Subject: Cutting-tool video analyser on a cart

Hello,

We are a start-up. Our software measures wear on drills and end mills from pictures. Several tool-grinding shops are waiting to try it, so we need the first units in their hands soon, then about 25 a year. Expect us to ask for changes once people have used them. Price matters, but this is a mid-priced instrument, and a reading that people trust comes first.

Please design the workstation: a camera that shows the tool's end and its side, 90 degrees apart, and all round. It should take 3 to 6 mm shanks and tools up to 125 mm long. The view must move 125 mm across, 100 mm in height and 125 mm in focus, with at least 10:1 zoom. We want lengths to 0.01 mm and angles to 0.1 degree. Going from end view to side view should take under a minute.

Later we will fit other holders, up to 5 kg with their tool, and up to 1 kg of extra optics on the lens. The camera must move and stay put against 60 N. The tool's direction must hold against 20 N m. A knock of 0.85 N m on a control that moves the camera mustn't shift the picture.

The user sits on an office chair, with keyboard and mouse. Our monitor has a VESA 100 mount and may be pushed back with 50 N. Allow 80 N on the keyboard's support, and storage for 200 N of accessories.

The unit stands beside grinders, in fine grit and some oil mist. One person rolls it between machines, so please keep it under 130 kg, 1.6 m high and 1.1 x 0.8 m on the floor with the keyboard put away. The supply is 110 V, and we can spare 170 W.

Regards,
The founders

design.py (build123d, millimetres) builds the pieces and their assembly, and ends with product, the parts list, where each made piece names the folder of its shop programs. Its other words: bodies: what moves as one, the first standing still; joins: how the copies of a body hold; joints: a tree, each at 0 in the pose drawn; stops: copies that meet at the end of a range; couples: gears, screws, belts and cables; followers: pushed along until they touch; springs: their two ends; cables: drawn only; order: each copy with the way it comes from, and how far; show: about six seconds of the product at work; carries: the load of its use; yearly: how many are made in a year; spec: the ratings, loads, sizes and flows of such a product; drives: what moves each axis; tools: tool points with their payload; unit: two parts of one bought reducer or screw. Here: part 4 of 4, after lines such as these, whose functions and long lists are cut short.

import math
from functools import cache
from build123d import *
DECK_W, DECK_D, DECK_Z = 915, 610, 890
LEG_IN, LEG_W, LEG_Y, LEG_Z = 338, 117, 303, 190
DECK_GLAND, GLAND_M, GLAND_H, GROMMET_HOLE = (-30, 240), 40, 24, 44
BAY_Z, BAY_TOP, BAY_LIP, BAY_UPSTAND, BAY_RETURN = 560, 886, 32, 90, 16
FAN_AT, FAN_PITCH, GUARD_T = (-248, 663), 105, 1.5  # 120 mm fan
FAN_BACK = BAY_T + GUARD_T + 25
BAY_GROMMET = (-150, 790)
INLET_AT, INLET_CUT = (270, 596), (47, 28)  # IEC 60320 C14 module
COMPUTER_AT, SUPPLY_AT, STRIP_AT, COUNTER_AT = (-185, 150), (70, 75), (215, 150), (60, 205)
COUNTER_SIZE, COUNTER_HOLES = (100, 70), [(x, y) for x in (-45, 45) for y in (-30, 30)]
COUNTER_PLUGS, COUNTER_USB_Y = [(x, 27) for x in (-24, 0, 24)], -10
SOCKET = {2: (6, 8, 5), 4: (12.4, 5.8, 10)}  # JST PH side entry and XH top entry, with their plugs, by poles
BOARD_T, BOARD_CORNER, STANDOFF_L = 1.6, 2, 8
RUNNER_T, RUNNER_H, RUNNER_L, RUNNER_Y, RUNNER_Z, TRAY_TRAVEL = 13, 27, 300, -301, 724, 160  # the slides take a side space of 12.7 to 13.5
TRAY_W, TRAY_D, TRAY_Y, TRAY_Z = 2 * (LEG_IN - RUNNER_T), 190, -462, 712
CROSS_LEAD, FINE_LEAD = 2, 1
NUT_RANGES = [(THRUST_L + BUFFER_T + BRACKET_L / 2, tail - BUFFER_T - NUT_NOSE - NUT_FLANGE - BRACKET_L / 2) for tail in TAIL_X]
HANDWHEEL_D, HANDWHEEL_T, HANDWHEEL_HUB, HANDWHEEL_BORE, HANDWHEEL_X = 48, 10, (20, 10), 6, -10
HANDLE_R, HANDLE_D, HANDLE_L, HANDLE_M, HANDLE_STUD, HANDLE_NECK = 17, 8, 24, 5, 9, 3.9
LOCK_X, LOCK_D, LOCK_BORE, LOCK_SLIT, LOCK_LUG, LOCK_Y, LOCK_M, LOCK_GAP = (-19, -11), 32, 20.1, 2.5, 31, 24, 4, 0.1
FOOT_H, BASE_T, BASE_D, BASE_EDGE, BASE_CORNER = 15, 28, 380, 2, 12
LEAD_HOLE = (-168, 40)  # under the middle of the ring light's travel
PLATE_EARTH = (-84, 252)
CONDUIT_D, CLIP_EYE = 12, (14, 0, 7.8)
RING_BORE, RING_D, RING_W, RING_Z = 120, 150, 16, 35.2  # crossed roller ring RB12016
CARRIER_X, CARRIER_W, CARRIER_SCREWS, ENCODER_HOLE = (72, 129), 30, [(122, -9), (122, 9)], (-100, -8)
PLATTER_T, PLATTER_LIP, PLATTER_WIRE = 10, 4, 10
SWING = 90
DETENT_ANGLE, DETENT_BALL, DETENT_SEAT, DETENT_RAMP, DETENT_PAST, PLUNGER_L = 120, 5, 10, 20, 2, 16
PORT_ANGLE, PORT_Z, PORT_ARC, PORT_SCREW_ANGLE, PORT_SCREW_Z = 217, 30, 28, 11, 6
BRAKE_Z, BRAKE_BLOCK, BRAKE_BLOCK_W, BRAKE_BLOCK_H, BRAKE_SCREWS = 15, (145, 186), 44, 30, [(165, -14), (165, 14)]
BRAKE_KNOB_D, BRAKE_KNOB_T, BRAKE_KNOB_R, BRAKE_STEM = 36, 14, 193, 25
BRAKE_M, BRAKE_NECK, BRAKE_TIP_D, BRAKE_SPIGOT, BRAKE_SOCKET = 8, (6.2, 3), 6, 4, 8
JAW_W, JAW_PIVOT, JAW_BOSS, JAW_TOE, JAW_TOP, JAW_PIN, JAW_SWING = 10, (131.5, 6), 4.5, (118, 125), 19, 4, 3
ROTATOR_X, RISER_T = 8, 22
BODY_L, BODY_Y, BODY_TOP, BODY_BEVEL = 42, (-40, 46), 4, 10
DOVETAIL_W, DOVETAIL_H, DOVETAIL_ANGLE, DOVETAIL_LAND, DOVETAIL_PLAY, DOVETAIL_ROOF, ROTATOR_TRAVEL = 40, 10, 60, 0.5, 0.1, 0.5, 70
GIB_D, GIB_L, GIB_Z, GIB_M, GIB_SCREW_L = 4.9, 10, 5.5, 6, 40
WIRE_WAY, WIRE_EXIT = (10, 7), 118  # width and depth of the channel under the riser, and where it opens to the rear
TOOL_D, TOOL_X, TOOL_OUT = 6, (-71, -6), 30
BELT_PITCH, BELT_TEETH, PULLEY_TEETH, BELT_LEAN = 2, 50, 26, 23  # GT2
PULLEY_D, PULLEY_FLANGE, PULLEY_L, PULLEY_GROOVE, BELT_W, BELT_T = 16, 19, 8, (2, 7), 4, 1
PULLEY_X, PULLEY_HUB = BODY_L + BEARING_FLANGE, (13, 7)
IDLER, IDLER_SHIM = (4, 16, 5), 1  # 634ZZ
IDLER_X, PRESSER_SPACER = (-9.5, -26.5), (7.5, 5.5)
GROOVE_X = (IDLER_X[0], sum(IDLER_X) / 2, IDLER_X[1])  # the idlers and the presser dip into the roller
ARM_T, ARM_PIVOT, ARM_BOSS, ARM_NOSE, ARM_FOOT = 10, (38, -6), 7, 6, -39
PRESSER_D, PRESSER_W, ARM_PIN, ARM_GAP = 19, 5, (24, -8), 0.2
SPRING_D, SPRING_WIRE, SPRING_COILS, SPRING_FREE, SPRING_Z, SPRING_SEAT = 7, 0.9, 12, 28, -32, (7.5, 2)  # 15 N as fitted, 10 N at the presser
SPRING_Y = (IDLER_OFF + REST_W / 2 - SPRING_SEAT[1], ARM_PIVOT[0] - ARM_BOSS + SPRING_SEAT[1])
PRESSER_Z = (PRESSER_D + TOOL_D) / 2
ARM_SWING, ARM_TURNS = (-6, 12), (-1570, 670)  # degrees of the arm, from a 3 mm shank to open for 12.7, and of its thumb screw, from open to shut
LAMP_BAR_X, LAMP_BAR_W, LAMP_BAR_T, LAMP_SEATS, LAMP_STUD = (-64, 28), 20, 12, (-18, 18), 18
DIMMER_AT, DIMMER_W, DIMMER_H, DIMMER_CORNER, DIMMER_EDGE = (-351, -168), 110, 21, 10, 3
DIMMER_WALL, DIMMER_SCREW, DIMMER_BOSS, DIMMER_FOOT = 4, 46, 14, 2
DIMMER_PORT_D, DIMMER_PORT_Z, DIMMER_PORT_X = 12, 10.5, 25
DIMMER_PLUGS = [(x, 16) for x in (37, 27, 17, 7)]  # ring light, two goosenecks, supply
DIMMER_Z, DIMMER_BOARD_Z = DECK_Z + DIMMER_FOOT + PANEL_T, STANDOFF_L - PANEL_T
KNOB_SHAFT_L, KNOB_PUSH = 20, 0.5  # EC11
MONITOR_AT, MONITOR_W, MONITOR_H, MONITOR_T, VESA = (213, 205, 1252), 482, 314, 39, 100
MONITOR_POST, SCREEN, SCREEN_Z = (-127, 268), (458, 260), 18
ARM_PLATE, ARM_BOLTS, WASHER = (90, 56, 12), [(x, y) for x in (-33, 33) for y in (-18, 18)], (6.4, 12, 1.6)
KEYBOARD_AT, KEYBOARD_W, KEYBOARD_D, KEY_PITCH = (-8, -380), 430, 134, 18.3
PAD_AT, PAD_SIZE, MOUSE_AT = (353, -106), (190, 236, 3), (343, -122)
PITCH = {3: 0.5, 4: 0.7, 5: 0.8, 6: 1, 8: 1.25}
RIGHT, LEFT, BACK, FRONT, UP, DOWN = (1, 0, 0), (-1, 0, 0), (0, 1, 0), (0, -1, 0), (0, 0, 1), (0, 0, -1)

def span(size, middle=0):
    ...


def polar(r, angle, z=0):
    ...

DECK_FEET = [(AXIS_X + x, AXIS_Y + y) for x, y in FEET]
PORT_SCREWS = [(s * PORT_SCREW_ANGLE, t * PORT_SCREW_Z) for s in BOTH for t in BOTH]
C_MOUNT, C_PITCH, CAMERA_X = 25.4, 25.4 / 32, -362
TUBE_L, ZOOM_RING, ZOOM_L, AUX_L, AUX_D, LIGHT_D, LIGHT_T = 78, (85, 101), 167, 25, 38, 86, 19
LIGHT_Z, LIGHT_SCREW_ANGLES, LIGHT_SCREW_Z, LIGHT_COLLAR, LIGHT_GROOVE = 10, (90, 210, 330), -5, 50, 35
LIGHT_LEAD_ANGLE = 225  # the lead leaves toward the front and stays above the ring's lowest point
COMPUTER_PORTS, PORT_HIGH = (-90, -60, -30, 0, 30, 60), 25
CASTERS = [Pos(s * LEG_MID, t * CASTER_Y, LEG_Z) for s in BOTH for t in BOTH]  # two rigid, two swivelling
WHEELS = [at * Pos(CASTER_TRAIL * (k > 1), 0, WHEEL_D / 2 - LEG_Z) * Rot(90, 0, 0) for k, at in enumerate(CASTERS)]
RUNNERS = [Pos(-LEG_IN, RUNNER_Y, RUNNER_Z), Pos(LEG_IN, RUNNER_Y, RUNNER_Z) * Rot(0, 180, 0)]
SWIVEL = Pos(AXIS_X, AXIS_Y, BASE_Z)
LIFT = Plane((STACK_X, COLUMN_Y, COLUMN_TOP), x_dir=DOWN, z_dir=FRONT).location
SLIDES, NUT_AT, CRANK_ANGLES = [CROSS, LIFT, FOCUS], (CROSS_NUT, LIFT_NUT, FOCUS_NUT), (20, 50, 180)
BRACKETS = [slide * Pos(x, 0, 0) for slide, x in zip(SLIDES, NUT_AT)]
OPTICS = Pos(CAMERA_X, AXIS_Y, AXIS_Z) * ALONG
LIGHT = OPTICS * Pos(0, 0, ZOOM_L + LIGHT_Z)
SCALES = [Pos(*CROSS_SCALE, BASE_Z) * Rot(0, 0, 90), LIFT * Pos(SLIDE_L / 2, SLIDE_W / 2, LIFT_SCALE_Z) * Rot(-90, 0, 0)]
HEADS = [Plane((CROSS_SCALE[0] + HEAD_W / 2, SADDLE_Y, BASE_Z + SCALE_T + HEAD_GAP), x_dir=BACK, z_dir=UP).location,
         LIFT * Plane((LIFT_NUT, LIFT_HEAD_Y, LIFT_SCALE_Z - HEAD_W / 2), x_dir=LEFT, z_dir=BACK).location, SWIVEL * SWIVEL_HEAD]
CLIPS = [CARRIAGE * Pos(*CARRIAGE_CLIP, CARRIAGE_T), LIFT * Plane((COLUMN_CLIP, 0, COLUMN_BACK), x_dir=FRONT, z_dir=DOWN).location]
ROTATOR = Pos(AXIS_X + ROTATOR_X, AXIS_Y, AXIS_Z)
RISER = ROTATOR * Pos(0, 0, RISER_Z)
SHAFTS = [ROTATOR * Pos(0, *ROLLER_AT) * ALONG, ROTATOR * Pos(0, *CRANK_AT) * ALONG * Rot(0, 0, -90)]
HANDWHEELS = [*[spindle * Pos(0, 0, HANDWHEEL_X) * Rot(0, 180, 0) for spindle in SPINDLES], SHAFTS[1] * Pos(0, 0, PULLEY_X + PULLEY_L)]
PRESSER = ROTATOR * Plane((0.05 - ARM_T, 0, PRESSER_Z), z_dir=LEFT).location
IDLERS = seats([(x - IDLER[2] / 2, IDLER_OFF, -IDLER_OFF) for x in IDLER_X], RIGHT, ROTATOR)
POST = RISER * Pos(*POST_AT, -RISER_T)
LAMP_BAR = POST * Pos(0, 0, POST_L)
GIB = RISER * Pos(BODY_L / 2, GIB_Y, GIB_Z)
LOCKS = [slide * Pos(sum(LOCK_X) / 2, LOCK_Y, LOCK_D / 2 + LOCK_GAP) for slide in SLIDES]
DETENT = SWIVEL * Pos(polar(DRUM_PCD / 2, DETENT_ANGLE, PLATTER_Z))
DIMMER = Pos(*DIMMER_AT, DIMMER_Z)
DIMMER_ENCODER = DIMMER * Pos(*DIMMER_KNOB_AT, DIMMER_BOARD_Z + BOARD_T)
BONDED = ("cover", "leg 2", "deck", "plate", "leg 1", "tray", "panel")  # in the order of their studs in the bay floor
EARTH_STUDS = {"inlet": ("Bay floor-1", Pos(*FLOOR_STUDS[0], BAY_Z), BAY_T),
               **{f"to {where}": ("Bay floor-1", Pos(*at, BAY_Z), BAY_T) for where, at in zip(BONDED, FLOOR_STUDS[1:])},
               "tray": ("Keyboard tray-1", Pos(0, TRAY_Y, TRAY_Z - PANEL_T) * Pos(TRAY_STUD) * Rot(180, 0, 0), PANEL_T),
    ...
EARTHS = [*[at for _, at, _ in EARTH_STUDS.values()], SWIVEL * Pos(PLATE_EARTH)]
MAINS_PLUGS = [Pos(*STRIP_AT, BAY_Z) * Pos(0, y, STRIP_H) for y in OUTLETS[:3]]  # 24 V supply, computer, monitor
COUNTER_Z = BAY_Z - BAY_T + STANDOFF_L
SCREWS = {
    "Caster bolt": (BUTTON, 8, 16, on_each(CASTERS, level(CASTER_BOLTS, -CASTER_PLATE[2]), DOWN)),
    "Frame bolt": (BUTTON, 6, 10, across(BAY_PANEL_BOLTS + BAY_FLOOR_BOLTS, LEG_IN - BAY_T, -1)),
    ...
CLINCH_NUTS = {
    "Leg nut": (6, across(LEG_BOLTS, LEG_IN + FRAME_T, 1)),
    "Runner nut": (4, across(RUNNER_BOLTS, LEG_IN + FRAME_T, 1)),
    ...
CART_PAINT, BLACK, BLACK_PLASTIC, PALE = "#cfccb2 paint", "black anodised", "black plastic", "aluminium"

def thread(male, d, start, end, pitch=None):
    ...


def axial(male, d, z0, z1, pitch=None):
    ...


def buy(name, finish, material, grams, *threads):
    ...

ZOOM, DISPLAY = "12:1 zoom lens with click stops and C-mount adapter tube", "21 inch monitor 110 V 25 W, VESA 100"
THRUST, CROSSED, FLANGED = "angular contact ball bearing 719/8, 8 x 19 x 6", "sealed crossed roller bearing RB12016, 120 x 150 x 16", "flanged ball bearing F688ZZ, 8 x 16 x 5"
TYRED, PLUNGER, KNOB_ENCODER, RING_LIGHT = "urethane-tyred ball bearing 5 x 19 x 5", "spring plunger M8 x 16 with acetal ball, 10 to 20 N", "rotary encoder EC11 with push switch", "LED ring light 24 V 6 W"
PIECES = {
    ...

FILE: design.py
    "Panel shim": buy("slotted shim 25 x 36 for M8, 0.6 thick", "stainless steel", "stainless steel", 3),  # chosen to fill the gap
    "Cable tie": buy("cable tie 2.5 x 100", BLACK_PLASTIC, "PA6", 0.2),
    "Computer": buy("industrial box computer 110 V 90 W", "dark grey paint", "aluminium", 2400),
    "Power supply": buy("enclosed power supply 110 V to 24 V 50 W with terminal cover", "zinc steel", "steel", 250),
    "Outlet strip": buy("outlet strip 110 V 10 A, four outlets", BLACK_PLASTIC, "ABS V0", 280),
    "Mains plug": buy("moulded mains plug NEMA 5-15P, 110 V 10 A", BLACK_PLASTIC, "PVC", 25),
    "Mains inlet": buy("snap-in mains inlet IEC C14 with two-pole switch and 6 A fuse", BLACK_PLASTIC, "PA6 V0", 40),
    "Encoder socket": buy("keyed connector JST XH, 4 poles, 3 A", "white plastic", "PA6", 0.7),
    "Dimmer socket": buy("keyed connector JST PH, 2 poles, 2 A", "white plastic", "PA6", 0.25),
    "Earth stud": {"bought": "STUD M5x10"},
    "Earth lug": buy("ring terminal M5", "brass", "brass", 0.5),
    "Earth washer": buy("toothed lock washer DIN 6798 A 5.3", "zinc steel", "spring steel", 0.3),
    "Earth nut": {"bought": "ISO4032 M5"},
    "Isolating foot": buy("rubber isolating mount 25 x 15, M6 male and female", "black rubber", "rubber", 22, axial(True, 6, FOOT_H, FOOT_H + 10), axial(False, 6, 0, 8)),
    "Thrust bearing inner": buy(THRUST, "steel", "steel", 3),
    "Thrust bearing outer": buy(THRUST, "steel", "steel", 5),
    "Tail bearing inner": {"bought": "BEARING 686"},
    "Tail bearing outer": {"bought": "BEARING 686"},
    "Lock nut": buy("self-locking bearing nut M8 x 1", "blackened steel", "steel", 4, axial(False, 8, 0, 8, 1)),
    "Scale": buy("glass linear scale in an aluminium spar, 20 micron pitch, measuring length 200", "aluminium", "aluminium", 55),
    "Read head": buy("optical encoder read head 5 V 0.3 W, TTL quadrature", BLACK, "aluminium", 20),
    "Encoder ring": buy("encoder ring scale 126 x 136", "stainless steel", "stainless steel", 160),
    "Conduit clip": buy("P-clip for 12 mm conduit", BLACK_PLASTIC, "PA6", 2),
    "Camera": buy("USB 3 camera 5 V 3 W, C-mount", "#dcd29c paint", "aluminium", 70, axial(False, C_MOUNT, 0, -6, C_PITCH)),
    "Zoom lens": buy(ZOOM, BLACK, "aluminium", 380, axial(True, C_MOUNT, 0, -4, C_PITCH), axial(False, 28, ZOOM_L, ZOOM_L - 5, 0.5)),
    "Zoom ring": buy(ZOOM, BLACK, "aluminium", 25),
    "Auxiliary lens": buy("auxiliary lens 0.5x, 165 mm working distance", BLACK, "aluminium", 60, axial(True, 28, 0, -4, 0.5)),
    "Ring light": buy(RING_LIGHT, BLACK, "aluminium", 130, *[thread(False, 3, polar(LIGHT_COLLAR / 2, a, LIGHT_SCREW_Z), polar(AUX_D / 2, a, LIGHT_SCREW_Z)) for a in LIGHT_SCREW_ANGLES]),
    "Ring light diffuser": buy(RING_LIGHT, "white plastic", "PC", 15),
    "Swivel bearing inner": buy(CROSSED, "steel", "steel", 340),
    "Swivel bearing outer": buy(CROSSED, "steel", "steel", 380),
    "Plunger": buy(PLUNGER, "blackened steel", "steel", 4, axial(True, 8, 0, -PLUNGER_L)),
    "Plunger ball": buy(PLUNGER, "white plastic", "acetal (POM)", 0.1),  # it slides on the hard anodised platter without marking it
    "Shaft bearing inner": buy(FLANGED, "steel", "steel", 1.5),
    "Shaft bearing outer": buy(FLANGED, "steel", "steel", 3),
    "Belt": buy(f"endless timing belt GT2, {BELT_TEETH} teeth, {BELT_W} wide", "black rubber", "rubber", 1),
    "Roller pulley": buy(f"timing pulley GT2, {PULLEY_TEETH} teeth, with hub, bore 6", BLACK, "aluminium", 5,
                         thread(False, 3, *[(0, d / 2, PULLEY_L + PULLEY_HUB[1] / 2) for d in (PULLEY_HUB[0], HANDWHEEL_BORE)])),
    "Crank pulley": buy(f"timing pulley GT2, {PULLEY_TEETH} teeth, D-bore 6", BLACK, "aluminium", 4),
    "Idler shim": buy("shim ring 4 x 7 x 1", "steel", "steel", 0.2),
    "Idler bearing inner": buy("ball bearing 634ZZ P5 C3, 4 x 16 x 5", "steel", "steel", 1.5),
    "Idler bearing outer": buy("ball bearing 634ZZ P5 C3, 4 x 16 x 5", "steel", "steel", 4),
    "Pivot screw": buy("shoulder screw ISO 7379 6 x 10, M5", "steel", "steel", 6, axial(True, 5, 0, -9.5)),
    "Presser bearing inner": buy(TYRED, "steel", "steel", 1),
    "Presser bearing outer": buy(TYRED, "white plastic", "TPU", 2),
    "Drill under test": buy("stub drill 6 x 65, HSS", "steel", "steel", 12),
    "Long gooseneck": buy("LED gooseneck lamp 24 V 1 W, 320 long", BLACK_PLASTIC, "steel", 60, axial(True, 8, 0, -LAMP_STUD)),
    "Short gooseneck": buy("LED gooseneck lamp 24 V 1 W, 300 long", BLACK_PLASTIC, "steel", 55, axial(True, 8, 0, -LAMP_STUD)),
    "Lamp nut": {"bought": "ISO4035 M8", "finish": "blackened steel"},
    "Dimmer foot": {"bought": f"FOOT 10x{DIMMER_FOOT}"},
    "Dimmer encoder": buy(KNOB_ENCODER, "zinc steel", "zinc", 4),
    "Dimmer encoder shaft": buy(KNOB_ENCODER, "aluminium", "aluminium", 1.5),
    "Monitor": buy(DISPLAY, BLACK_PLASTIC, "ABS V0", 2300, *[thread(False, 4, (x, MONITOR_T, z), (x, MONITOR_T - 9, z)) for x in span(VESA) for z in span(VESA)]),
    "Screen": buy(DISPLAY, "#6ea4e6 plastic", "glass", 600),
    "Monitor arm": buy("monitor arm with four-bolt foot, VESA 100", BLACK, "aluminium", 1600, *[thread(False, 6, (x, y, 0), (x, y, ARM_PLATE[2])) for x, y in ARM_BOLTS]),
    "Keyboard": buy("USB keyboard 5 V 0.5 W", BLACK_PLASTIC, "ABS", 500),
    "Mouse pad": buy("mouse pad 190 x 236", "#16288c plastic", "rubber", 60),
    "Mouse": buy("USB mouse 5 V 0.5 W", BLACK_PLASTIC, "ABS", 85),
}
PIECES["Handle"]["threads"] = [axial(True, HANDLE_M, -1.5, -HANDLE_STUD)]
PIECES["Handwheel"]["threads"] = [thread(False, HANDLE_M, (HANDLE_R, 0, HANDWHEEL_HUB[1] + HANDWHEEL_T), (HANDLE_R, 0, HANDWHEEL_HUB[1]))]
PIECES["Clamp knob"]["threads"] = [axial(True, BRAKE_M, -BRAKE_NECK[1], -BRAKE_STEM)]
PIECES["Clamp block"]["threads"] = [thread(False, BRAKE_M, (BRAKE_BLOCK[1], 0, BRAKE_Z), (BRAKE_BLOCK[1] - BRAKE_STEM + 3, 0, BRAKE_Z))]


def copies(name, count=1, batch=0):
    """The names of one batch of copies."""
    return [f"{name}-{batch * count + k + 1}" for k in range(count)]


def every(name, batch=0, batches=1):
    return copies(name, len({**SCREWS, **CLINCH_NUTS}[name][-1]) // batches, batch)


def one(*names):
    return [f"{name}-1" for name in names]


def point(frame, *xyz):
    return [round(v, 3) for v in (frame * Pos(*xyz or (0, 0, 0))).position]


def heading(frame, way):
    return [round(a - b, 3) for a, b in zip(point(frame, *way), point(frame))]


SLIDE_NAMES, LEADS = ("cross", "lift", "focus"), (CROSS_LEAD, FINE_LEAD, FINE_LEAD)
LEAD_SCREWS, LEAD_NUTS = [[f"{name.capitalize()} lead {part}-1" for name in SLIDE_NAMES] for part in ("screw", "nut")]
WHEEL_COPIES = [[f"{kind} wheel-{n}", f"{kind} tyre-{n}"] for kind in ("Rigid", "Swivel") for n in (1, 2)]


def feed_frame(k):
    return [*[f"{name}-{k + 1}" for name in ("Thrust block", "Retainer", "Tail block", "Tail bearing outer")], *copies("Thrust bearing outer", 2, k), *copies("Buffer", 2, k),
            *every("End block screw", k, 3), *every("Retainer screw", k, 3)]


def feed_nut(k):
    return [LEAD_NUTS[k], *copies("Nut wiper", 2, k), f"Nut bracket-{k + 1}", *every("Nut screw", k, 3)]


def crank(k):
    return [f"{name}-{k + 1}" for name in ("Handwheel", "Handle", "Handwheel set screw")]


def earth_set(where):
    return [f"Earth {name}-{list(EARTH_STUDS).index(where) + 1}" for name in ("stud", "lug", "washer", "nut")]


def reader(k):
    return [f"Read head-{k + 1}", f"Head bracket-{k + 1}", *every("Head screw", k, 3), *every("Head bracket screw", k, 2)]


BODIES = {
    "cart": one("Deck"),
    "saddle": [*one("Saddle", "Column"), *copies("Cross block", 4), *feed_nut(0), *reader(0), *every("Saddle screw"), *every("Cross bracket screw"), *every("Column screw"),
               *copies("Column dowel", 2), *copies("Rail", 2), *every("Lift rail screw"), *feed_frame(1), "Scale-2", *every("Scale screw", 1, 2),
               "Conduit clip-2", "Clip screw-2", "Spindle clamp-2", *every("Spindle clamp screw", 1, 3)],
    "focus bed": [*one("Focus bed"), *copies("Guide block", 4), *feed_nut(1), *reader(1), *every("Focus bed screw"), *every("Lift bracket screw"),
                  *copies("Rail", 2, 1), *every("Focus rail screw"), *feed_frame(2), "Spindle clamp-3", *every("Spindle clamp screw", 2, 3)],
    "camera": [*one("Carriage", "Camera", "Zoom lens", "Auxiliary lens", "Ring light", "Ring light diffuser", "Conduit clip", "Clip screw"), *copies("Guide block", 4, 1), *feed_nut(2),
               *every("Carriage screw"), *every("Focus bracket screw"), *copies("Lens clamp", 2), *every("Lens clamp screw"), *every("Pinch screw"), *every("Light screw")],
    **{f"{name} screw": [LEAD_SCREWS[k], *copies("Thrust bearing inner", 2, k), f"Tail bearing inner-{k + 1}", f"Lock nut-{k + 1}", *crank(k)] for k, name in enumerate(SLIDE_NAMES)},
    "zoom ring": one("Zoom ring"),
    "cross lock": one("Cross lock screw"),
    "lift lock": one("Lift lock screw"),
    "focus lock": one("Focus lock screw"),
    "platter": [*one("Platter", "Hub", "Swivel bearing inner", "Inner clamp ring", "Encoder ring", "Brake disc", "Stop pin", "Riser", "Lamp post", "Post screw", "Lamp bar", "Lamp bar screw",
                     "Long gooseneck", "Short gooseneck"), *every("Inner ring screw"), *every("Disc screw"), *every("Platter screw"), *every("Riser screw"), *every("Slide stop screw"),
                *copies("Riser dowel", 2), *copies("Lamp nut", 2), *copies("Access plug", 2)],
    "rotator": [*one("Rotator body", "Belt", "Rest block", "Rest screw", "Rest thumb screw", "Idler axle", "Pivot screw", "Arm pin", "Presser spring", "Stop clamp", "Stop rod", "Stop thumb screw"),
                *every("Stop clamp screw"), *copies("Shaft bearing outer", 4), *copies("Rest dowel", 2), *copies("Idler shim", 2), *copies("Idler bearing inner", 2)],
    "rotator lock": one("Rotator lock screw"),
    "gib": one("Gib"),
    "clamp jaw": one("Clamp jaw"),
    **{f"idler {n}": [f"Idler bearing outer-{n}"] for n in (1, 2)},
    "swivel clamp": one("Clamp knob", "Clamp tip"),
    "detent": one("Plunger ball"),
    "roller": [*one("Roller", "Roller pulley", "Pulley set screw"), *copies("Shaft bearing inner", 2)],
    "crank": [*one("Crank shaft", "Crank pulley"), *copies("Shaft bearing inner", 2, 1), *crank(3)],
    "tool": one("Drill under test"),
    "hold-down": one("Hold-down arm", "Presser spacer", "Presser bearing inner", "Presser screw"),
    "presser": one("Presser bearing outer"),
    "hold-down screw": one("Hold-down screw"),
    "dimmer knob": one("Dimmer knob", "Dimmer encoder shaft", "Knob set screw"),
    "tray": [*one("Keyboard tray", "Keyboard"), *copies("Inner runner", 2), *every("Tray screw"), *earth_set("tray")],
    **{f"fork {n}": [f"Swivel fork-{n}"] for n in (1, 2)},
    **{f"wheel {k + 1}": names for k, names in enumerate(WHEEL_COPIES)},
}


def joint(name, kind, on, moves, at, axis, **more):
    return {"name": name, "type": kind, "on": on, "moves": moves, "at": point(at), "axis": list(axis), **more}


STACK = ("cart", "saddle", "focus bed", "camera")
TRAVELS = [[end - x for end in ends] for x, ends in zip(NUT_AT, NUT_RANGES)]
LOCK_TURN = 360 * LOCK_GAP / PITCH[LOCK_M]
JOINTS = [
    *[joint(name, "slide", STACK[k], STACK[k + 1], BRACKETS[k], heading(SLIDES[k], RIGHT), range=TRAVELS[k]) for k, name in enumerate(SLIDE_NAMES)],
    *[joint(f"{name} handwheel", "hinge", STACK[k], f"{name} screw", SLIDES[k], heading(SLIDES[k], RIGHT), holds_by=[LEAD_NUTS[k], LEAD_SCREWS[k]]) for k, name in enumerate(SLIDE_NAMES)],
    joint("zoom", "hinge", "camera", "zoom ring", OPTICS * Pos(0, 0, sum(ZOOM_RING) / 2), RIGHT, range=[0, 300]),  # its stops and friction are inside the lens
    *[joint(name, "screw", on, name, at * Pos(0, 0, -LOCK_D / 2 - LOCK_M), heading(at, DOWN), pitch=PITCH[LOCK_M], range=[-38 * 360, LOCK_TURN], comes_out=True, **more)
      for name, on, at, more in zip(("cross lock", "lift lock", "focus lock"), STACK, LOCKS, ({}, {}, {"after": {"focus handwheel": -80 * 360}}))],
    joint("swivel clamp", "screw", "cart", "swivel clamp", SWIVEL * Pos(BRAKE_BLOCK[1], 0, BRAKE_Z), RIGHT, pitch=PITCH[BRAKE_M], range=[0, 16 * 360], comes_out=True),
    joint("clamp jaw", "hinge", "cart", "clamp jaw", SWIVEL * Pos(JAW_PIVOT[0], 0, JAW_PIVOT[1]), BACK, range=[0, JAW_SWING], after={"swivel clamp": 180}, holds_by=one("Clamp tip", "Clamp jaw")),
    joint("swivel", "hinge", "cart", "platter", SWIVEL * Pos(0, 0, RING_Z + RING_W / 2), DOWN, range=[0, SWING], after={"swivel clamp": 180}, holds_by=one("Clamp jaw", "Brake disc")),
    joint("rotator", "slide", "platter", "rotator", RISER * Pos(BODY_L / 2, 0, GIB_Z), RIGHT, range=[0, ROTATOR_TRAVEL], after={"rotator lock": 90}, holds_by=one("Gib", "Riser")),
    joint("rotator lock", "screw", "rotator", "rotator lock", RISER * Pos(BODY_L / 2, BODY_Y[1], GIB_Z), BACK, pitch=PITCH[GIB_M], range=[0, 20 * 360], comes_out=True),
    joint("gib", "slide", "rotator", "gib", GIB * Pos(0, GIB_L / 2 + 1, 0), BACK, range=[0, PITCH[GIB_M]], after={"rotator lock": 360}, holds_by=one("Rotator lock screw", "Gib")),
    joint("detent", "slide", "cart", "detent", DETENT, UP, range=[-1.3, 0]),
    joint("crank", "hinge", "rotator", "crank", SHAFTS[1] * Pos(0, 0, BODY_L / 2), RIGHT),
    joint("roller", "hinge", "rotator", "roller", SHAFTS[0] * Pos(0, 0, BODY_L / 2), RIGHT),
    # The tool only lies in the vee, under the presser: it turns without end and pulls right out. A shank other than 6 mm turns about a slightly different axis
    joint("tool", "turn-slide", "rotator", "tool", ROTATOR * Pos(GROOVE_X[1], 0, 0), LEFT, range=[0, TOOL_OUT]),
    joint("hold-down", "hinge", "rotator", "hold-down", ROTATOR * Pos(-ARM_T / 2, *ARM_PIVOT), LEFT, range=list(ARM_SWING),
          after={"hold-down screw": ARM_TURNS[1], "tool.slide": TOOL_OUT}),
    joint("hold-down screw", "screw", "hold-down", "hold-down screw", ROTATOR * Pos(-ARM_T / 2, ARM_PIN[0], PRESSER_Z), UP, pitch=PITCH[4], range=[ARM_TURNS[0], 35 * 360],
          after={"hold-down": ARM_SWING[1]}, comes_out=True),
    *[joint(f"idler {n}", "hinge", "rotator", f"idler {n}", at * Pos(0, 0, IDLER[2] / 2), RIGHT) for n, at in enumerate(IDLERS, 1)],
    joint("presser", "hinge", "hold-down", "presser", PRESSER * Pos(0, 0, PRESSER_SPACER[1] + PRESSER_W / 2), RIGHT),
    joint("dimmer", "turn-slide", "cart", "dimmer knob", DIMMER_ENCODER * Pos(0, 0, 7), UP, range=[-KNOB_PUSH, 0]),
    joint("tray", "slide", "cart", "tray", RUNNERS[0], BACK, range=[0, TRAY_TRAVEL]),
    *[joint(f"caster swivel {n}", "hinge", "cart", f"fork {n}", CASTERS[n + 1] * Pos(0, 0, -18), UP) for n in (1, 2)],
    *[joint(f"wheel {k + 1}", "hinge", on, f"wheel {k + 1}", WHEELS[k], BACK) for k, on in enumerate(("cart", "cart", "fork 1", "fork 2"))],
]

LEGS = one("Left leg", "Right leg")
JOINS = [
    # MIG stitch welds along the lapped flanges; stiffeners, rim corners and doubler are spot welded
    *[[f"{name}-{k + 1}", LEGS[k], "weld"] for name in ("Leg cap", "Caster channel") for k in (0, 1)],
    *[[name, "Deck-1", "weld"] for name in (*copies("Stiffener", 2), *copies("Rim corner", 2), "Doubler-1")],
    ["Stiffener-3", "Bay cover-1", "weld"],
    # Clinch nuts, studs and standoffs hold by the sheet that flows into their knurled undercut; their shanks are drawn plain
    *[[nut, LEGS[k], "press"] for k in (0, 1) for name in ("Leg nut", "Runner nut", "Cover nut", "Apron nut") for nut in every(name, k, 2)],
    *[[nut, f"{sheet}-{k + 1}", "press"] for k in (0, 1)
      for name, sheet in (("Deck nut", "Leg cap"), ("Caster nut", "Caster channel"), ("Front panel nut", "Side panel"), ("Rear panel nut", "Side panel")) for nut in every(name, k, 2)],
    *[[name, "Bay floor-1", "press"] for name in (*every("Unit nut"), *every("Lap nut"), *copies("Counter standoff", 4))],
    *[[earth_set(where)[0], sheet, "press"] for where, (sheet, *_) in EARTH_STUDS.items()],
    *[[name, "Bay panel-1", "press"] for name in copies("Fan stud", 4)],
    *[[name, "Dimmer floor-1", "press"] for name in copies("Dimmer standoff", 4)],
    *[[name, "Dimmer floor-1", "glue"] for name in copies("Dimmer foot", 4)],
    *[[wiper, LEAD_NUTS[k], "glue"] for k in range(3) for wiper in copies("Nut wiper", 2, k)],
    [*one("Notch seal", "Clamp block"), "glue"],
    # The mats cling to self-adhesive hook tape, and pull off to be changed
    *[[name, "Bay panel-1", "glue"] for name in ("Deck seal-1", *copies("Filter mat", 2))],
    *[[name, "Bay cover-1", "glue"] for name in ("Deck seal-2", "Cover mat-1")],
    *[[name, "Deck-1", "clamp"] for name in ("Rear trim-1", *copies("Side trim", 2))],
    [*one("Mains inlet", "Bay floor"), "snap"],
    *[[plug, "Outlet strip-1", "press"] for plug in copies("Mains plug", 3)],  # gripped by the outlet's spring contacts
    *[[f"Buffer-{2 * k + n + 1}", f"{name}-{k + 1}", "glue"] for k in range(3) for n, name in enumerate(("Thrust block", "Tail block"))],
    *[[f"Tail bearing inner-{k + 1}", LEAD_SCREWS[k], "press"] for k in range(3)],  # a k5 journal, drawn at its nominal size
    *[[dowel, seat, "press"] for name, seat in (("Column dowel", "Column-1"), ("Drum dowel", "Base plate-1"), ("Riser dowel", "Platter-1"), ("Rest dowel", "Rotator body-1"))
      for dowel in copies(name, 2)],
    *[[name, "Platter-1", "press"] for name in ("Stop pin-1", *copies("Access plug", 2))],
    [*one("Arm pin", "Rotator body"), "press"],
    [*one("Jaw pin", "Clamp block"), "press"],
    *[["Idler axle-1", name, "press"] for name in ("Rest block-1", *copies("Idler bearing inner", 2))],  # the m6 axle takes up the idlers' play
    *[[ring, "Rotator body-1", "press"] for ring in copies("Shaft bearing outer", 4)],
    *[["Zoom lens-1", name, "clamp"] for name in copies("Lens clamp", 2)],
    [*one("Encoder ring", "Inner clamp ring"), "glue"],  # clocked true before the glue sets
    [*one("Clamp tip", "Clamp knob"), "glue"],
    *[[name, "Dimmer board-1", "solder"] for name in ("Dimmer encoder-1", *copies("Dimmer socket", 4))],
    *[[name, "Counter board-1", "solder"] for name in copies("Encoder socket", 3)],
    *[[name, "Deck-1", "rests"] for name in (*copies("Dimmer foot", 4), "Mouse pad-1")],
    [*one("Mouse", "Mouse pad"), "rests"],
    [*one("Keyboard", "Keyboard tray"), "rests"],
]


def put(names, way=None, travel=40):
    names = [names] if isinstance(names, str) else list(names)
    return {"put": names, "from": list(way), "travel": travel} if way else {"put": names}


def aside(name, steps, way, travel):
    """A group that is built on the bench and then fitted."""
    return [{"group": name, "steps": steps}, put(f"@{name}", way, travel)]


def bearing(name, n):
    return [f"{name} bearing inner-{n}", f"{name} bearing outer-{n}"]


def leg_steps(k):
    out, n = (2 * k - 1, 0, 0), k + 1
    forks = [[f"Rigid fork-{i}"] if k == 0 else [f"Caster plate-{i}", f"Swivel fork-{i}"] for i in (1, 2)]
    stud, *lug = earth_steps(f"leg {n}")
    return [put(LEGS[k]), stud, put(every("Leg nut", k, 2) + every("Runner nut", k, 2), out, 130), put(every("Cover nut", k, 2), FRONT), put(every("Apron nut", k, 2), BACK),
            *aside(f"channel {n}", [put(f"Caster channel-{n}"), put(every("Caster nut", k, 2), UP)], DOWN, 60),
            *aside(f"cap {n}", [put(f"Leg cap-{n}"), put(every("Deck nut", k, 2), DOWN)], UP, 60), *lug,
            *[put(forks[i] + WHEEL_COPIES[2 * k + i], DOWN) for i in (0, 1)], put(every("Caster bolt", k, 2), DOWN, 200),
            *aside(f"side panel {n}", [put(f"Side panel-{n}"), put(every("Front panel nut", k, 2), BACK), put(every("Rear panel nut", k, 2), FRONT)], out, 80),
            put(copies("Panel shim", 2, k), out, 80)]


def slide_steps(k):
    """Rails, blocks and feed set of one slide."""
    n, on, back, off = k + 1, heading(SLIDES[k], RIGHT), heading(SLIDES[k], LEFT), heading(SLIDES[k], UP)
    rails, blocks = (copies("Rail", 2, k - 1), copies("Guide block", 4, k - 1)) if k else (copies("Cross rail", 2), copies("Cross block", 4))
    name, wheel = SLIDE_NAMES[k].capitalize(), crank(k)[0]
    locked = [put(f"Spindle clamp-{n}", back), put(every("Spindle clamp screw", k, 3), back),
              *aside(f"handwheel {n}", [put(wheel), *crank_steps(k)[1:]], back, 40), put(f"{name} lock screw-1", off, 27)]
    thrust = [put(f"Thrust block-{n}"), put(bearing("Thrust", 2 * n), back), put(bearing("Thrust", 2 * n - 1), back), put(f"Retainer-{n}", back),
              put(every("Retainer screw", k, 3), back), put(f"Buffer-{2 * n - 1}", on)]
    wipers = [put(name, way) for name, way in zip(copies("Nut wiper", 2, k), (back, on))]
    feed = [put(LEAD_SCREWS[k]), *aside(f"wiped nut {n}", [put(LEAD_NUTS[k]), *wipers], on, 200), put(f"Nut bracket-{n}", back, 180), put(every("Nut screw", k, 3), on), *aside(f"thrust end {n}", thrust, back, 90),
            put(f"Lock nut-{n}", back), put(f"Buffer-{2 * n}", on), put(bearing("Tail", n), on), put(f"Tail block-{n}", on)]
    return [put(rails, off), put(every(f"{name} rail screw"), off), put(blocks, back, 200), *aside(f"feed set {n}", feed, off, 60), put(every("End block screw", k, 3), off),
            *locked]


def crank_steps(k):
    wheel, handle, screw = crank(k)
    out = heading(HANDWHEELS[k], UP)
    return [put(wheel, out), put(screw, heading(HANDWHEELS[k], BACK), 20), put(handle, out, 20)]


def scale_steps(k):
    out, side = heading(SCALES[k], UP), heading(HEADS[k], FRONT)
    return [put(f"Scale-{k + 1}", out), put(every("Scale screw", k, 2), out), put(f"Head bracket-{k + 1}", out), put(every("Head bracket screw", k, 2), side, 35),
            put(f"Read head-{k + 1}", side), put(every("Head screw", k, 3), side, 35)]


def earth_steps(where):
    (stud, *rest), at = earth_set(where), EARTH_STUDS[where][1]
    return [put(stud, heading(at, DOWN), 130), *[put(name, heading(at, UP), 80) for name in rest]]


BAY_STEPS = [put("Bay floor-1"), put([*every("Unit nut"), *copies("Counter standoff", 4)], DOWN), put(every("Lap nut"), FRONT),
             *earth_steps("inlet"), *[step for where in BONDED for step in earth_steps(f"to {where}")],
             put(one("Computer", "Power supply", "Outlet strip"), UP, 80),
             *aside("counter board", [put("Counter board-1"), put(copies("Encoder socket", 3), UP)], UP, 80),
             put([*every("Unit screw"), *every("Counter screw")], UP, 80), put("Mains inlet-1", BACK), put(copies("Mains plug", 3), UP)]
SWIVEL_STEPS = [put("Drum-1"), put(bearing("Swivel", 1), UP), put("Outer clamp ring-1", UP), put(every("Outer ring screw"), UP), put("Hub-1", UP),
                *aside("encoder hub", [put("Inner clamp ring-1"), put("Encoder ring-1", DOWN)], DOWN, 50), put(every("Inner ring screw"), DOWN, 60),
                put("Brake disc-1", DOWN), put(every("Disc screw"), DOWN), put(copies("Swivel stop", 2), UP), put(every("Stop screw"), UP),
                put(one("Plunger", "Plunger ball"), UP),
                *aside("platter", [put("Platter-1"), put(["Stop pin-1", *copies("Riser dowel", 2), "Lamp post-1"], UP), put("Post screw-1", DOWN)], UP, 40),
                put(every("Platter screw") + copies("Access plug", 2), UP)]
CAMERA_STEPS = [*aside("carriage", [put("Carriage-1"), put(copies("Lens clamp", 2), FRONT), put(every("Lens clamp screw"), BACK)], FRONT, 60),
                put(every("Carriage screw") + every("Focus bracket screw"), FRONT, 70), put("Conduit clip-1", FRONT, 70), put("Clip screw-1", FRONT, 70),
                put(one("Zoom lens", "Zoom ring"), RIGHT, 90), put(every("Pinch screw"), FRONT), put("Camera-1", LEFT),
                *aside("lens nose", [put("Auxiliary lens-1"), put(one("Ring light", "Ring light diffuser"), RIGHT),
                                     *[put(name, heading(at, UP)) for name, at in zip(every("Light screw"), SCREWS["Light screw"][-1])]], RIGHT, 100)]
REST_STEPS = [put("Rest block-1"), put("Idler axle-1", LEFT), *[put(names, way) for n, way in ((1, RIGHT), (2, LEFT)) for names in (f"Idler shim-{n}", bearing("Idler", n))]]
ROTATOR_STEPS = [put("Rotator body-1"), put(["Arm pin-1", *copies("Rest dowel", 2)], LEFT), *[put(bearing("Shaft", n), LEFT if n % 2 else RIGHT) for n in (1, 2, 3, 4)],
                 {"group": "rest", "steps": REST_STEPS}, put(["@rest", "Roller-1"], LEFT, 90),  # together, as the idlers dip into the roller's grooves
                 put(one("Rest screw", "Rest thumb screw", "Crank shaft"), LEFT, 90),
                 # The endless belt doesn't pass the flanges, so both pulleys are laid in it and slid on together
                 *aside("belt drive", [put(one("Roller pulley", "Crank pulley")), {"put": ["Belt-1"], "in_place": "wound"}], RIGHT, 40), put("Pulley set screw-1", UP), *crank_steps(3),
                 put("Stop rod-1", RIGHT, 80), put("Stop clamp-1", UP), put([*every("Stop clamp screw"), "Stop thumb screw-1"], UP), put("Presser spring-1", BACK),
                 *aside("hold-down", [put("Hold-down arm-1"), put("Presser spacer-1", LEFT), put(bearing("Presser", 1), LEFT), put("Presser screw-1", LEFT)], BACK, 70),
                 put("Pivot screw-1", LEFT), put("Hold-down screw-1", UP)]
INSTRUMENT_STEPS = [put("Base plate-1"), put(copies("Isolating foot", 3), DOWN), put([*copies("Drum dowel", 2), f"Earth lug-{len(EARTHS)}"], UP),
                    put(f"Earth washer-{len(EARTHS)}", UP), put("Earth screw-1", UP), *slide_steps(0),
                    *aside("column", [put("Column-1"), put(copies("Column dowel", 2), DOWN), put("Saddle-1", DOWN), put(every("Column screw"), DOWN)], UP, 40),
                    put([*every("Saddle screw"), *every("Cross bracket screw")], UP), *scale_steps(0), *slide_steps(1),
                    put("Focus bed-1", FRONT), put(every("Focus bed screw") + every("Lift bracket screw"), FRONT), *scale_steps(1), *slide_steps(2), *CAMERA_STEPS,
                    put("Conduit clip-2", BACK), put("Clip screw-2", BACK),
                    put("Head carrier-1", UP), put([*every("Carrier screw"), "Read head-3"], UP), put(every("Head screw", 2, 3), UP),
                    *aside("swivel", SWIVEL_STEPS, UP, 60), put(every("Drum screw"), DOWN), put("Port cover-1", polar(1, PORT_ANGLE)),
                    *[put(name, polar(1, PORT_ANGLE + a)) for name, (a, _) in zip(every("Port screw"), PORT_SCREWS)],
                    *aside("caliper", [put("Clamp block-1"), put("Clamp jaw-1", UP), put("Jaw pin-1", FRONT), put("Notch seal-1", UP)], RIGHT, 60), put(every("Clamp block screw"), UP),
                    *aside("clamp screw", [put("Clamp knob-1"), put("Clamp tip-1", LEFT)], RIGHT, 140),
                    put("Riser-1", UP), put([*every("Riser screw"), "Slide stop screw-1"], UP), *aside("rotator", ROTATOR_STEPS, RIGHT, 180), put("Slide stop screw-2", UP),
                    put("Gib-1", BACK), put("Rotator lock screw-1", BACK), put("Lamp bar-1", UP), put("Lamp bar screw-1", UP),
                    put("Long gooseneck-1", UP, 20), put("Short gooseneck-1", UP, 20), put(copies("Lamp nut", 2), DOWN, 20)]
DIMMER_STEPS = [put("Dimmer floor-1"), put(copies("Dimmer standoff", 4) + copies("Dimmer foot", 4), DOWN),
                *aside("dimmer board", [put("Dimmer board-1"), put(one("Dimmer encoder", "Dimmer encoder shaft"), UP), put(copies("Dimmer socket", 4), UP)], UP, 40), put(every("Dimmer board screw"), UP),
                *aside("dimmer case", [put("Dimmer case-1"), put("Dimmer grommet-1", BACK), {"put": ["Cable tie-1"], "in_place": "tied"}], UP, 40), put(every("Dimmer floor screw"), DOWN), put("Dimmer knob-1", UP), put("Knob set screw-1", BACK)]
# The sheet pieces get their clinch fasteners, are welded and are coated before anything is bolted to them; the leads are laid last
ORDER = [
    *leg_steps(0), *aside("bay panel", [put("Bay panel-1"), put(copies("Fan stud", 4), FRONT), *earth_steps("panel"),
                                        put(one("Fan guard", "Bay grommet"), BACK), put("Fan-1", BACK), put(copies("Fan nut", 4), BACK),
                                        put(["Deck seal-1", *copies("Filter mat", 2)], FRONT)], RIGHT, 60),
    *aside("right leg", leg_steps(1), RIGHT, 60), put("Shelf-1", FRONT, 320), put(every("Shelf bolt", 0, 2), RIGHT), put(every("Shelf bolt", 1, 2), LEFT),
    *aside("bay", BAY_STEPS, BACK, 320), put(every("Frame bolt", 0, 2), RIGHT), put(every("Frame bolt", 1, 2), LEFT),
    put(every("Panel bolt")[:2], FRONT), put(every("Panel bolt")[2:], BACK),
    *[step for k, way in enumerate((RIGHT, LEFT)) for step in (put([f"Outer runner-{k + 1}", f"Inner runner-{k + 1}"], FRONT, 320), put(every("Runner screw", k, 2), way))],
    *aside("tray", [put("Keyboard tray-1"), *earth_steps("tray")], UP, 200),
    put(every("Tray screw", 0, 2), RIGHT), put(every("Tray screw", 1, 2), LEFT),
    *aside("deck", [put("Deck-1"), put(copies("Stiffener", 2), DOWN), put(copies("Rim corner", 2), UP, 80),
                    *aside("doubler", [put("Doubler-1"), earth_steps("deck")[0]], DOWN, 60), *earth_steps("deck")[1:],
                    put(["Rear trim-1", *copies("Side trim", 2), "Deck gland-1"], UP), put("Gland nut-1", DOWN, 60), put("Cable clamp-1", DOWN), put("Cable clamp screw-1", LEFT)], UP, 80),
    put(every("Deck screw"), UP, 90), put(every("Apron bolt"), FRONT),
    *aside("instrument", INSTRUMENT_STEPS, UP, 100), *[{"put": [name], "path": [[0, 0, -70], [0, math.copysign(300, y), 0]]} for name, (_, y) in zip(every("Foot screw"), DECK_FEET)],
    put("Monitor arm-1", UP, 100), put(copies("Arm washer", 4), DOWN), put(every("Arm bolt"), DOWN), put(one("Monitor", "Screen"), UP, 250), put(every("VESA screw"), BACK),
    *aside("dimmer", DIMMER_STEPS, UP, 60), put(one("Keyboard", "Mouse pad"), UP), put("Mouse-1", UP),
    *aside("bay cover", [put("Bay cover-1"), put("Stiffener-3", FRONT), *earth_steps("cover"), put("Deck seal-2", FRONT), put("Cover mat-1", BACK)], BACK, 40), put(every("Cover screw"), BACK), put("Drill under test-1", LEFT),
]


def cable(d, *runs, bend=None, finish="black rubber"):
    """runs: a body and the corners of the way that it carries; each corner is rounded from as far as bend before it."""
    bodies, corners = zip(*[(body, Vector(*p)) for body, *points in runs for p in points])
    legs = [b - a for a, b in zip(corners, corners[1:])]
    stations = [(bodies[0], corners[0], legs[0])]
    for body, corner, before, after in zip(bodies[1:], corners[1:], legs, legs[1:]):
        back = min(bend or 5 * d, *[leg.length * (0.9 if leg is legs[0] or leg is legs[-1] else 0.49) for leg in (before, after)])
        stations += [(body, corner - before.normalized() * back, before), (body, corner + after.normalized() * back, after)]
    stations.append((bodies[-1], corners[-1], legs[-1]))
    return {"d": d, "finish": finish, "through": [[body, [round(v, 2) for v in p], [round(v, 3) for v in way.normalized()]] for body, p, way in stations]}


def loop(*lengths):
    """One cable from fixed lengths on different bodies; between them it hangs free."""
    return {**lengths[0], "through": [station for length in lengths for station in length["through"]]}


def run(body, frame, *points):
    return (body, *[point(frame, *p) for p in points])


def backward(stations):
    return (stations[0], *reversed(stations[1:]))


def through_deck(d, angle, side):
    """Over the top of the deck's gland from one side, and down through the clamp, lying against the conduit at this angle."""
    return run("cart", DECK_HOLE * Pos(LOOM_CORE, 0) * Pos(polar((CONDUIT_D + d) / 2, angle)), polar(40, side, GLAND_H + 22), (0, 0, GLAND_H + 22), (0, 0, -90))


def into_computer(port):
    return run("cart", Pos(*COMPUTER_AT, BAY_Z) * Pos(COMPUTER_PORTS[port], 100, PORT_HIGH), (0, 28, 110), (0, 28, 0), (0, 0, 0))


def into_counter(channel):
    return run("cart", Pos(*COUNTER_AT, COUNTER_Z + BOARD_T) * Pos(COUNTER_PLUGS[channel]), (0, 0, 90), (0, 0, SOCKET[4][2]))


def from_outlet(k):
    return run("cart", MAINS_PLUGS[k], (0, 0, 0), (0, 0, 45 + 15 * k))


def at_supply(x):
    return run("cart", Pos(*SUPPLY_AT, BAY_Z) * Pos(x, 53, 11), (0, 28, 90), (0, 28, 0), (0, 0, 0))

def into_dimmer(plug, x, z):
    """Out from under the base plate, through the dimmer's grommet and into a plug on its board."""
    x, z, (px, py), low = DIMMER_PORT_X + x, DIMMER_PORT_Z + z, DIMMER_PLUGS[plug], DIMMER_BOARD_Z + BOARD_T + SOCKET[2][2] / 2
    return run("cart", DIMMER, (85, 105 + 6 * plug, 0), (x, 105 + 6 * plug, z), (x, DIMMER_W / 2 - 13, z), (px, py + 12, low), (px, py + SOCKET[2][1] / 2, low))


def onto_lug(where, angle=0, rise=40):
    return run("cart", EARTH_STUDS[where][1], polar(28, angle, rise), polar(28, angle, 1.3), polar(5, angle, 1.3))


def onto_floor(where):
    return onto_lug(f"to {where}", 180, 110 + 4 * BONDED.index(where))


def lamp_lead(k):
    """Two cores in one sheath: down the post, under the riser, down the swivel's axis, and on to the dimmer."""
    s, floor = 2 * k - 1, WIRE_WAY[1] / 2 - RISER_T
    y, x = -1.6 * s, WIRE_EXIT + 1.6 * s
    round_post = [[(-10, 15, 68), (12, 15, 52), (15, 0, 36), (11.5, -6, 3.5)], [(19, -2, 36), (15, -7, 3.5)]][k]
    return loop(cable(3, run("platter", LAMP_BAR, (LAMP_SEATS[k], 0, LAMP_BAR_T - LAMP_STUD), (LAMP_SEATS[k], 0, -30)), run("platter", POST, *round_post),
                      run("platter", RISER, (x + 1, BODY_Y[1] - 4, floor), (x, y, floor), (PLATTER_WIRE - ROTATOR_X, y, floor), (PLATTER_WIRE - ROTATOR_X, y, floor - 14)), bend=9),
                cable(3, run("cart", SWIVEL, (3, y, 0), (3, y, UNDER_PLATE), (-150, 12 + 3 * y, UNDER_PLATE)), into_dimmer(1 + k, y, 1.6)))


UNDER_PLATE, LOOM_CORE = 3 - BASE_T - FOOT_H, -2.3
INLET, GREEN = Pos(INLET_AT[0], LEG_Y - 28, INLET_AT[1]), "green plastic"
DECK_HOLE, BAY_HOLE = Pos(*DECK_GLAND, DECK_Z), Pos(BAY_GROMMET[0], 0, BAY_GROMMET[1])
EYES = [clip * Pos(CLIP_EYE) for clip in CLIPS]
# Supply rails
#   110 V AC, 6 A fuse: inlet with two-pole switch -> outlet strip -> computer (90 W), monitor (25 W), 24 V supply (50 W)
#   24 V DC, 2.1 A: supply -> fan (0.1 A), and dimmer J1 -> ring light on J2 (0.25 A), goosenecks on J3 and J4 (0.04 A each)
#   5 V USB, 0.9 A a port: computer -> camera (0.6 A, in the conduit), counter board (0.25 A), keyboard, mouse
#   Earth: inlet -> its own stud in the bay floor; a stud of its own for each lead -> deck, both legs, bay panel, bay cover, tray and base plate
# Sensors: the read heads of cross slide, lift and swivel go to J1, J2 and J3 of the counter board.
# All axes are turned by hand, so there is no motor driver, brake output or stop button; the inlet's switch cuts everything.
# The detachable cord from the wall to the inlet is left off
CABLES = [
    # Conduit, and the camera lead where it enters and leaves it
    loop(cable(CONDUIT_D, run("camera", EYES[0], (0, -8, 0), (0, 14, 0), (-7, 25, 0))),
         cable(CONDUIT_D, run("focus bed", LIFT, (-14, -102, 28), (-18, -102, 26))),
         cable(CONDUIT_D, run("saddle", LIFT, (-50, -62, -16), (-50, -58, -19))),
         cable(CONDUIT_D, run("saddle", EYES[1], (0, 104, 0), (0, -40, 0), (-66, -100, 24), (-70, -112, 44)), bend=30),
         cable(CONDUIT_D, run("cart", DECK_HOLE, (-105, -18, 60), (LOOM_CORE, 0, GLAND_H + 44), (LOOM_CORE, 0, -90)), bend=45)),
    cable(4, run("camera", OPTICS, (-0.5, 0, -36), (24, 0, -36), (24, 0, -20), (26, 19, -2), (26, 19, 82)), run("camera", EYES[0], (0, -8, 0)), bend=12),
    cable(4, run("cart", DECK_HOLE, (LOOM_CORE, 0, -90), (LOOM_CORE, 0, -120)), into_computer(2)),
    # Read heads: cross slide, lift, swivel. The ties that hold the lift's lead to the conduit behind the column are left off
    loop(cable(3, run("saddle", HEADS[0], (23, 7, 7), (40, 7, 7), (48, 2, 36))), cable(3, run("cart", SWIVEL, (-160, 215, 78), (-135, 272, 24)), through_deck(3, -69, 225), into_counter(0))),
    loop(cable(3, run("focus bed", HEADS[1], (23, 7, 7), (35, 7, 7))),
         cable(3, run("saddle", LIFT, (0, 48, -30), (-22, 34, -44), (-10, 8, -46), (140, 8, -46), (232, 16, -50), (238, 70, -60))),
         cable(3, run("cart", SWIVEL, (-175, 262, 22), (-135, 285, 8)), through_deck(3, -46, 215), into_counter(1))),
    cable(3, run("cart", HEADS[2], (23, 7, 7), (38, 7, 7)), run("cart", SWIVEL, (*ENCODER_HOLE, 17), (*ENCODER_HOLE, UNDER_PLATE + 4), (-40, 290, UNDER_PLATE)),
          through_deck(3, 46, 0), into_counter(2), bend=10),
    # Lights
    loop(cable(3, run("camera", LIGHT * Rot(0, 0, LIGHT_LEAD_ANGLE), (42.5, 0, 8), (57, 0, 8), (50, 0, 30))),
         cable(3, run("cart", SWIVEL * Pos(LEAD_HOLE), (21, -109, 85), (23, -113, 3), (0, -50, 3), (0, -28, 22), (0, 0, 22), (0, 0, UNDER_PLATE)), into_dimmer(0, 1.6, -1.6))),
    lamp_lead(0),
    lamp_lead(1),
    # 24 V to dimmer and fan
    cable(3, backward(at_supply(-8)), backward(through_deck(3, -91, 190)), run("cart", SWIVEL, (-175, 290, UNDER_PLATE), (-270, 60, UNDER_PLATE)), into_dimmer(3, -1.6, -1.6)),
    cable(3, backward(at_supply(-18)), run("cart", Pos(FAN_AT[0], FAN_BACK, FAN_AT[1]), (58, 25, 0), (58, 0, 0))),
    # Mains
    cable(6, run("cart", INLET, (-12, 0, 0), (-12, -75, -16)), run("cart", Pos(*STRIP_AT, BAY_Z), (22, 50, 20))),
    cable(6, from_outlet(0), at_supply(15)),
    cable(6, from_outlet(1), ("cart", (-150, 120, 690)), into_computer(0)),
    # Video and mains to the monitor, behind its arm
    *[cable(5, run("cart", Pos(MONITOR_AT), (x, 30, -110), (x, 88, -135 - drop)), run("cart", Pos(*MONITOR_POST, DECK_Z), (190, 25, 227 - drop), (40, 25, 118 - drop), (26 + drop, 25, 32)), through_deck(5, angle, 80), last)
      for x, drop, angle, last in ((-70, 0, 17, into_computer(1)), (-20, 7, -17, backward(from_outlet(2))))],
    # USB: counter board, keyboard, mouse
    cable(4, run("cart", Pos(*COUNTER_AT, COUNTER_Z + BOARD_T), (-COUNTER_SIZE[0] / 2, COUNTER_USB_Y, 2), (-90, COUNTER_USB_Y, 2), (-110, 20, 110)), into_computer(3)),
    loop(cable(3, run("tray", Pos(*KEYBOARD_AT, TRAY_Z), (64, KEYBOARD_D / 2, 8), (62, 95, 14), (52, 114, 44), (25, 140, -4))),
         cable(3, run("cart", BAY_HOLE, (105, -130, -128), (80, -120, -118), (55, -70, -55), (0, -25, -8), (0, 40, -8), (10, 220, -50)), into_computer(4), bend=25)),
    cable(2.5, run("cart", Pos(*MOUSE_AT, DECK_Z), (0, 56, 11), (8, 160, 5), (-10, 335, 2), (-290, 364, 2)), through_deck(2.5, 68, 20), into_computer(5), bend=70),
    # Earth
    *[cable(2.5, backward(onto_lug(where)), onto_floor(where), finish=GREEN) for where in ("leg 2", "cover", "deck", "leg 1", "panel")],
    cable(2.5, run("cart", INLET, (12, 0, 0), (12, -18, 0)), run("cart", EARTH_STUDS["inlet"][1], (0, 22, 1.3), (0, 5, 1.3)), finish=GREEN),
    cable(2.5, run("cart", SWIVEL * Pos(PLATE_EARTH), (0, 5, 1.3), (0, 18, 2)), through_deck(2.5, 88, 170), onto_floor("plate"), finish=GREEN),
    loop(cable(2.5, run("tray", EARTH_STUDS["tray"][1], (0, -5, 1.3), (0, -50, 1.3))),
         cable(2.5, run("cart", BAY_HOLE, (-140, -90, 8), (0, -50, 8), (0, 40, 8), (300, 90, -20)), onto_floor("tray"))),  # a braid in a black sleeve
]


def feed_to(cross, lift, focus):
    """The handwheels' angles that bring the slides to these places."""
    return {f"{name} handwheel": -360 * mm / lead for name, mm, lead in zip(SLIDE_NAMES, (cross, lift, focus), LEADS)}


POINT_R = -TOOL_X[0] - ROTATOR_X
SHOW = [{"move": {"crank": 180, "swivel clamp": 180, "rotator lock": 90, "dimmer.turn": 90}, "seconds": 0.8},
        {"move": {"rotator": POINT_R, **feed_to(0, 0, POINT_R)}, "seconds": 1.2},
        {"move": {"swivel": SWING, "rotator lock": 0}, "seconds": 1.2},
        {"move": {"crank": 540, "zoom": 200, **feed_to(-35, 0, POINT_R)}, "seconds": 1},
        {"move": {"rotator lock": 90, **feed_to(45, -45, POINT_R)}, "seconds": 1},
        {"move": {"swivel": 0, "rotator": 0, "zoom": 0, **feed_to(0, 0, 0)}, "seconds": 1.5},
        {"move": {"crank": 720, "swivel clamp": 0, "rotator lock": 0}, "seconds": 0.5}]

product = {
    "name": "Cutting-tool video analyzer on a cart",
    "yearly": 25,
    "pieces": PIECES,
    "bodies": BODIES,
    "joins": JOINS,
    "joints": JOINTS,
    "stops": [*[{"joint": name, "at": TRAVELS[k][end], "between": [(f"Nut bracket-{k + 1}", LEAD_NUTS[k])[end], f"Buffer-{2 * k + end + 1}"]} for k, name in enumerate(SLIDE_NAMES) for end in (0, 1)],
              *[{"joint": "swivel", "at": k * SWING, "between": ["Stop pin-1", f"Swivel stop-{k + 1}"]} for k in (0, 1)],
              *[{"joint": "rotator", "at": k * ROTATOR_TRAVEL, "between": ["Rotator body-1", f"Slide stop screw-{k + 1}"]} for k in (0, 1)],
              *[{"joint": "tray", "at": y, "between": one("Inner runner", "Outer runner")} for y in (0, TRAY_TRAVEL)]],
    "couples": [*[{"follows": name, "drive": f"{name} handwheel", "ratio": -lead / 360, "between": [LEAD_NUTS[k], LEAD_SCREWS[k]], "unit": True}
                  for k, (name, lead) in enumerate(zip(SLIDE_NAMES, LEADS))],
                {"follows": "roller", "drive": "crank", "between": one("Roller pulley", "Crank pulley"), "belt": "Belt-1"},
                {"follows": "tool.turn", "drive": "roller", "between": one("Drill under test", "Roller"), "friction": True},
                *[{"follows": name, "drive": "tool.turn", "between": [*BODIES[name], "Drill under test-1"], "friction": True} for name in ("idler 1", "idler 2", "presser")]],
    "followers": [{"joint": "detent", "between": one("Plunger ball", "Platter"), "toward": 1}],  # the spring is inside the plunger
    "springs": [{"copy": "Presser spring-1", "from": ["rotator", point(ROTATOR, -ARM_T / 2, SPRING_Y[0], SPRING_Z)], "to": ["hold-down", point(ROTATOR, -ARM_T / 2, SPRING_Y[1], SPRING_Z)]}],
    "drives": [],  # every axis is turned by hand
    "tools": [{"on": "Riser-1", "at": point(ROTATOR, TOOL_X[0], 0, 0), "payload_kg": 5}, {"on": "Auxiliary lens-1", "at": point(OPTICS, 0, 0, ZOOM_L + AUX_L), "payload_kg": 1}],
    "cables": CABLES,
    "order": ORDER,
    "show": SHOW,
    "carries": [{"on": ["Riser-1"], "newtons": 50}, {"on": ["Keyboard tray-1"], "newtons": 80}, {"on": ["Shelf-1"], "newtons": 200}],
    "spec": {"grams": 105000,
             "volts": 110, "watts": 170, "mates": [["Monitor arm-1", "VESA 100"]],
             "work": [{"drive": f"{name} handwheel", "by": "hand", "out": name, "newtons": 60} for name in SLIDE_NAMES],
             "loads": [{"joint": "swivel", "newton_metres": 20}, *[{"joint": f"{name} handwheel", "newton_metres": 0.85} for name in SLIDE_NAMES],
                       {"on": "Monitor-1", "newtons": 50, "way": list(BACK), "at": list(MONITOR_AT)}]},
}
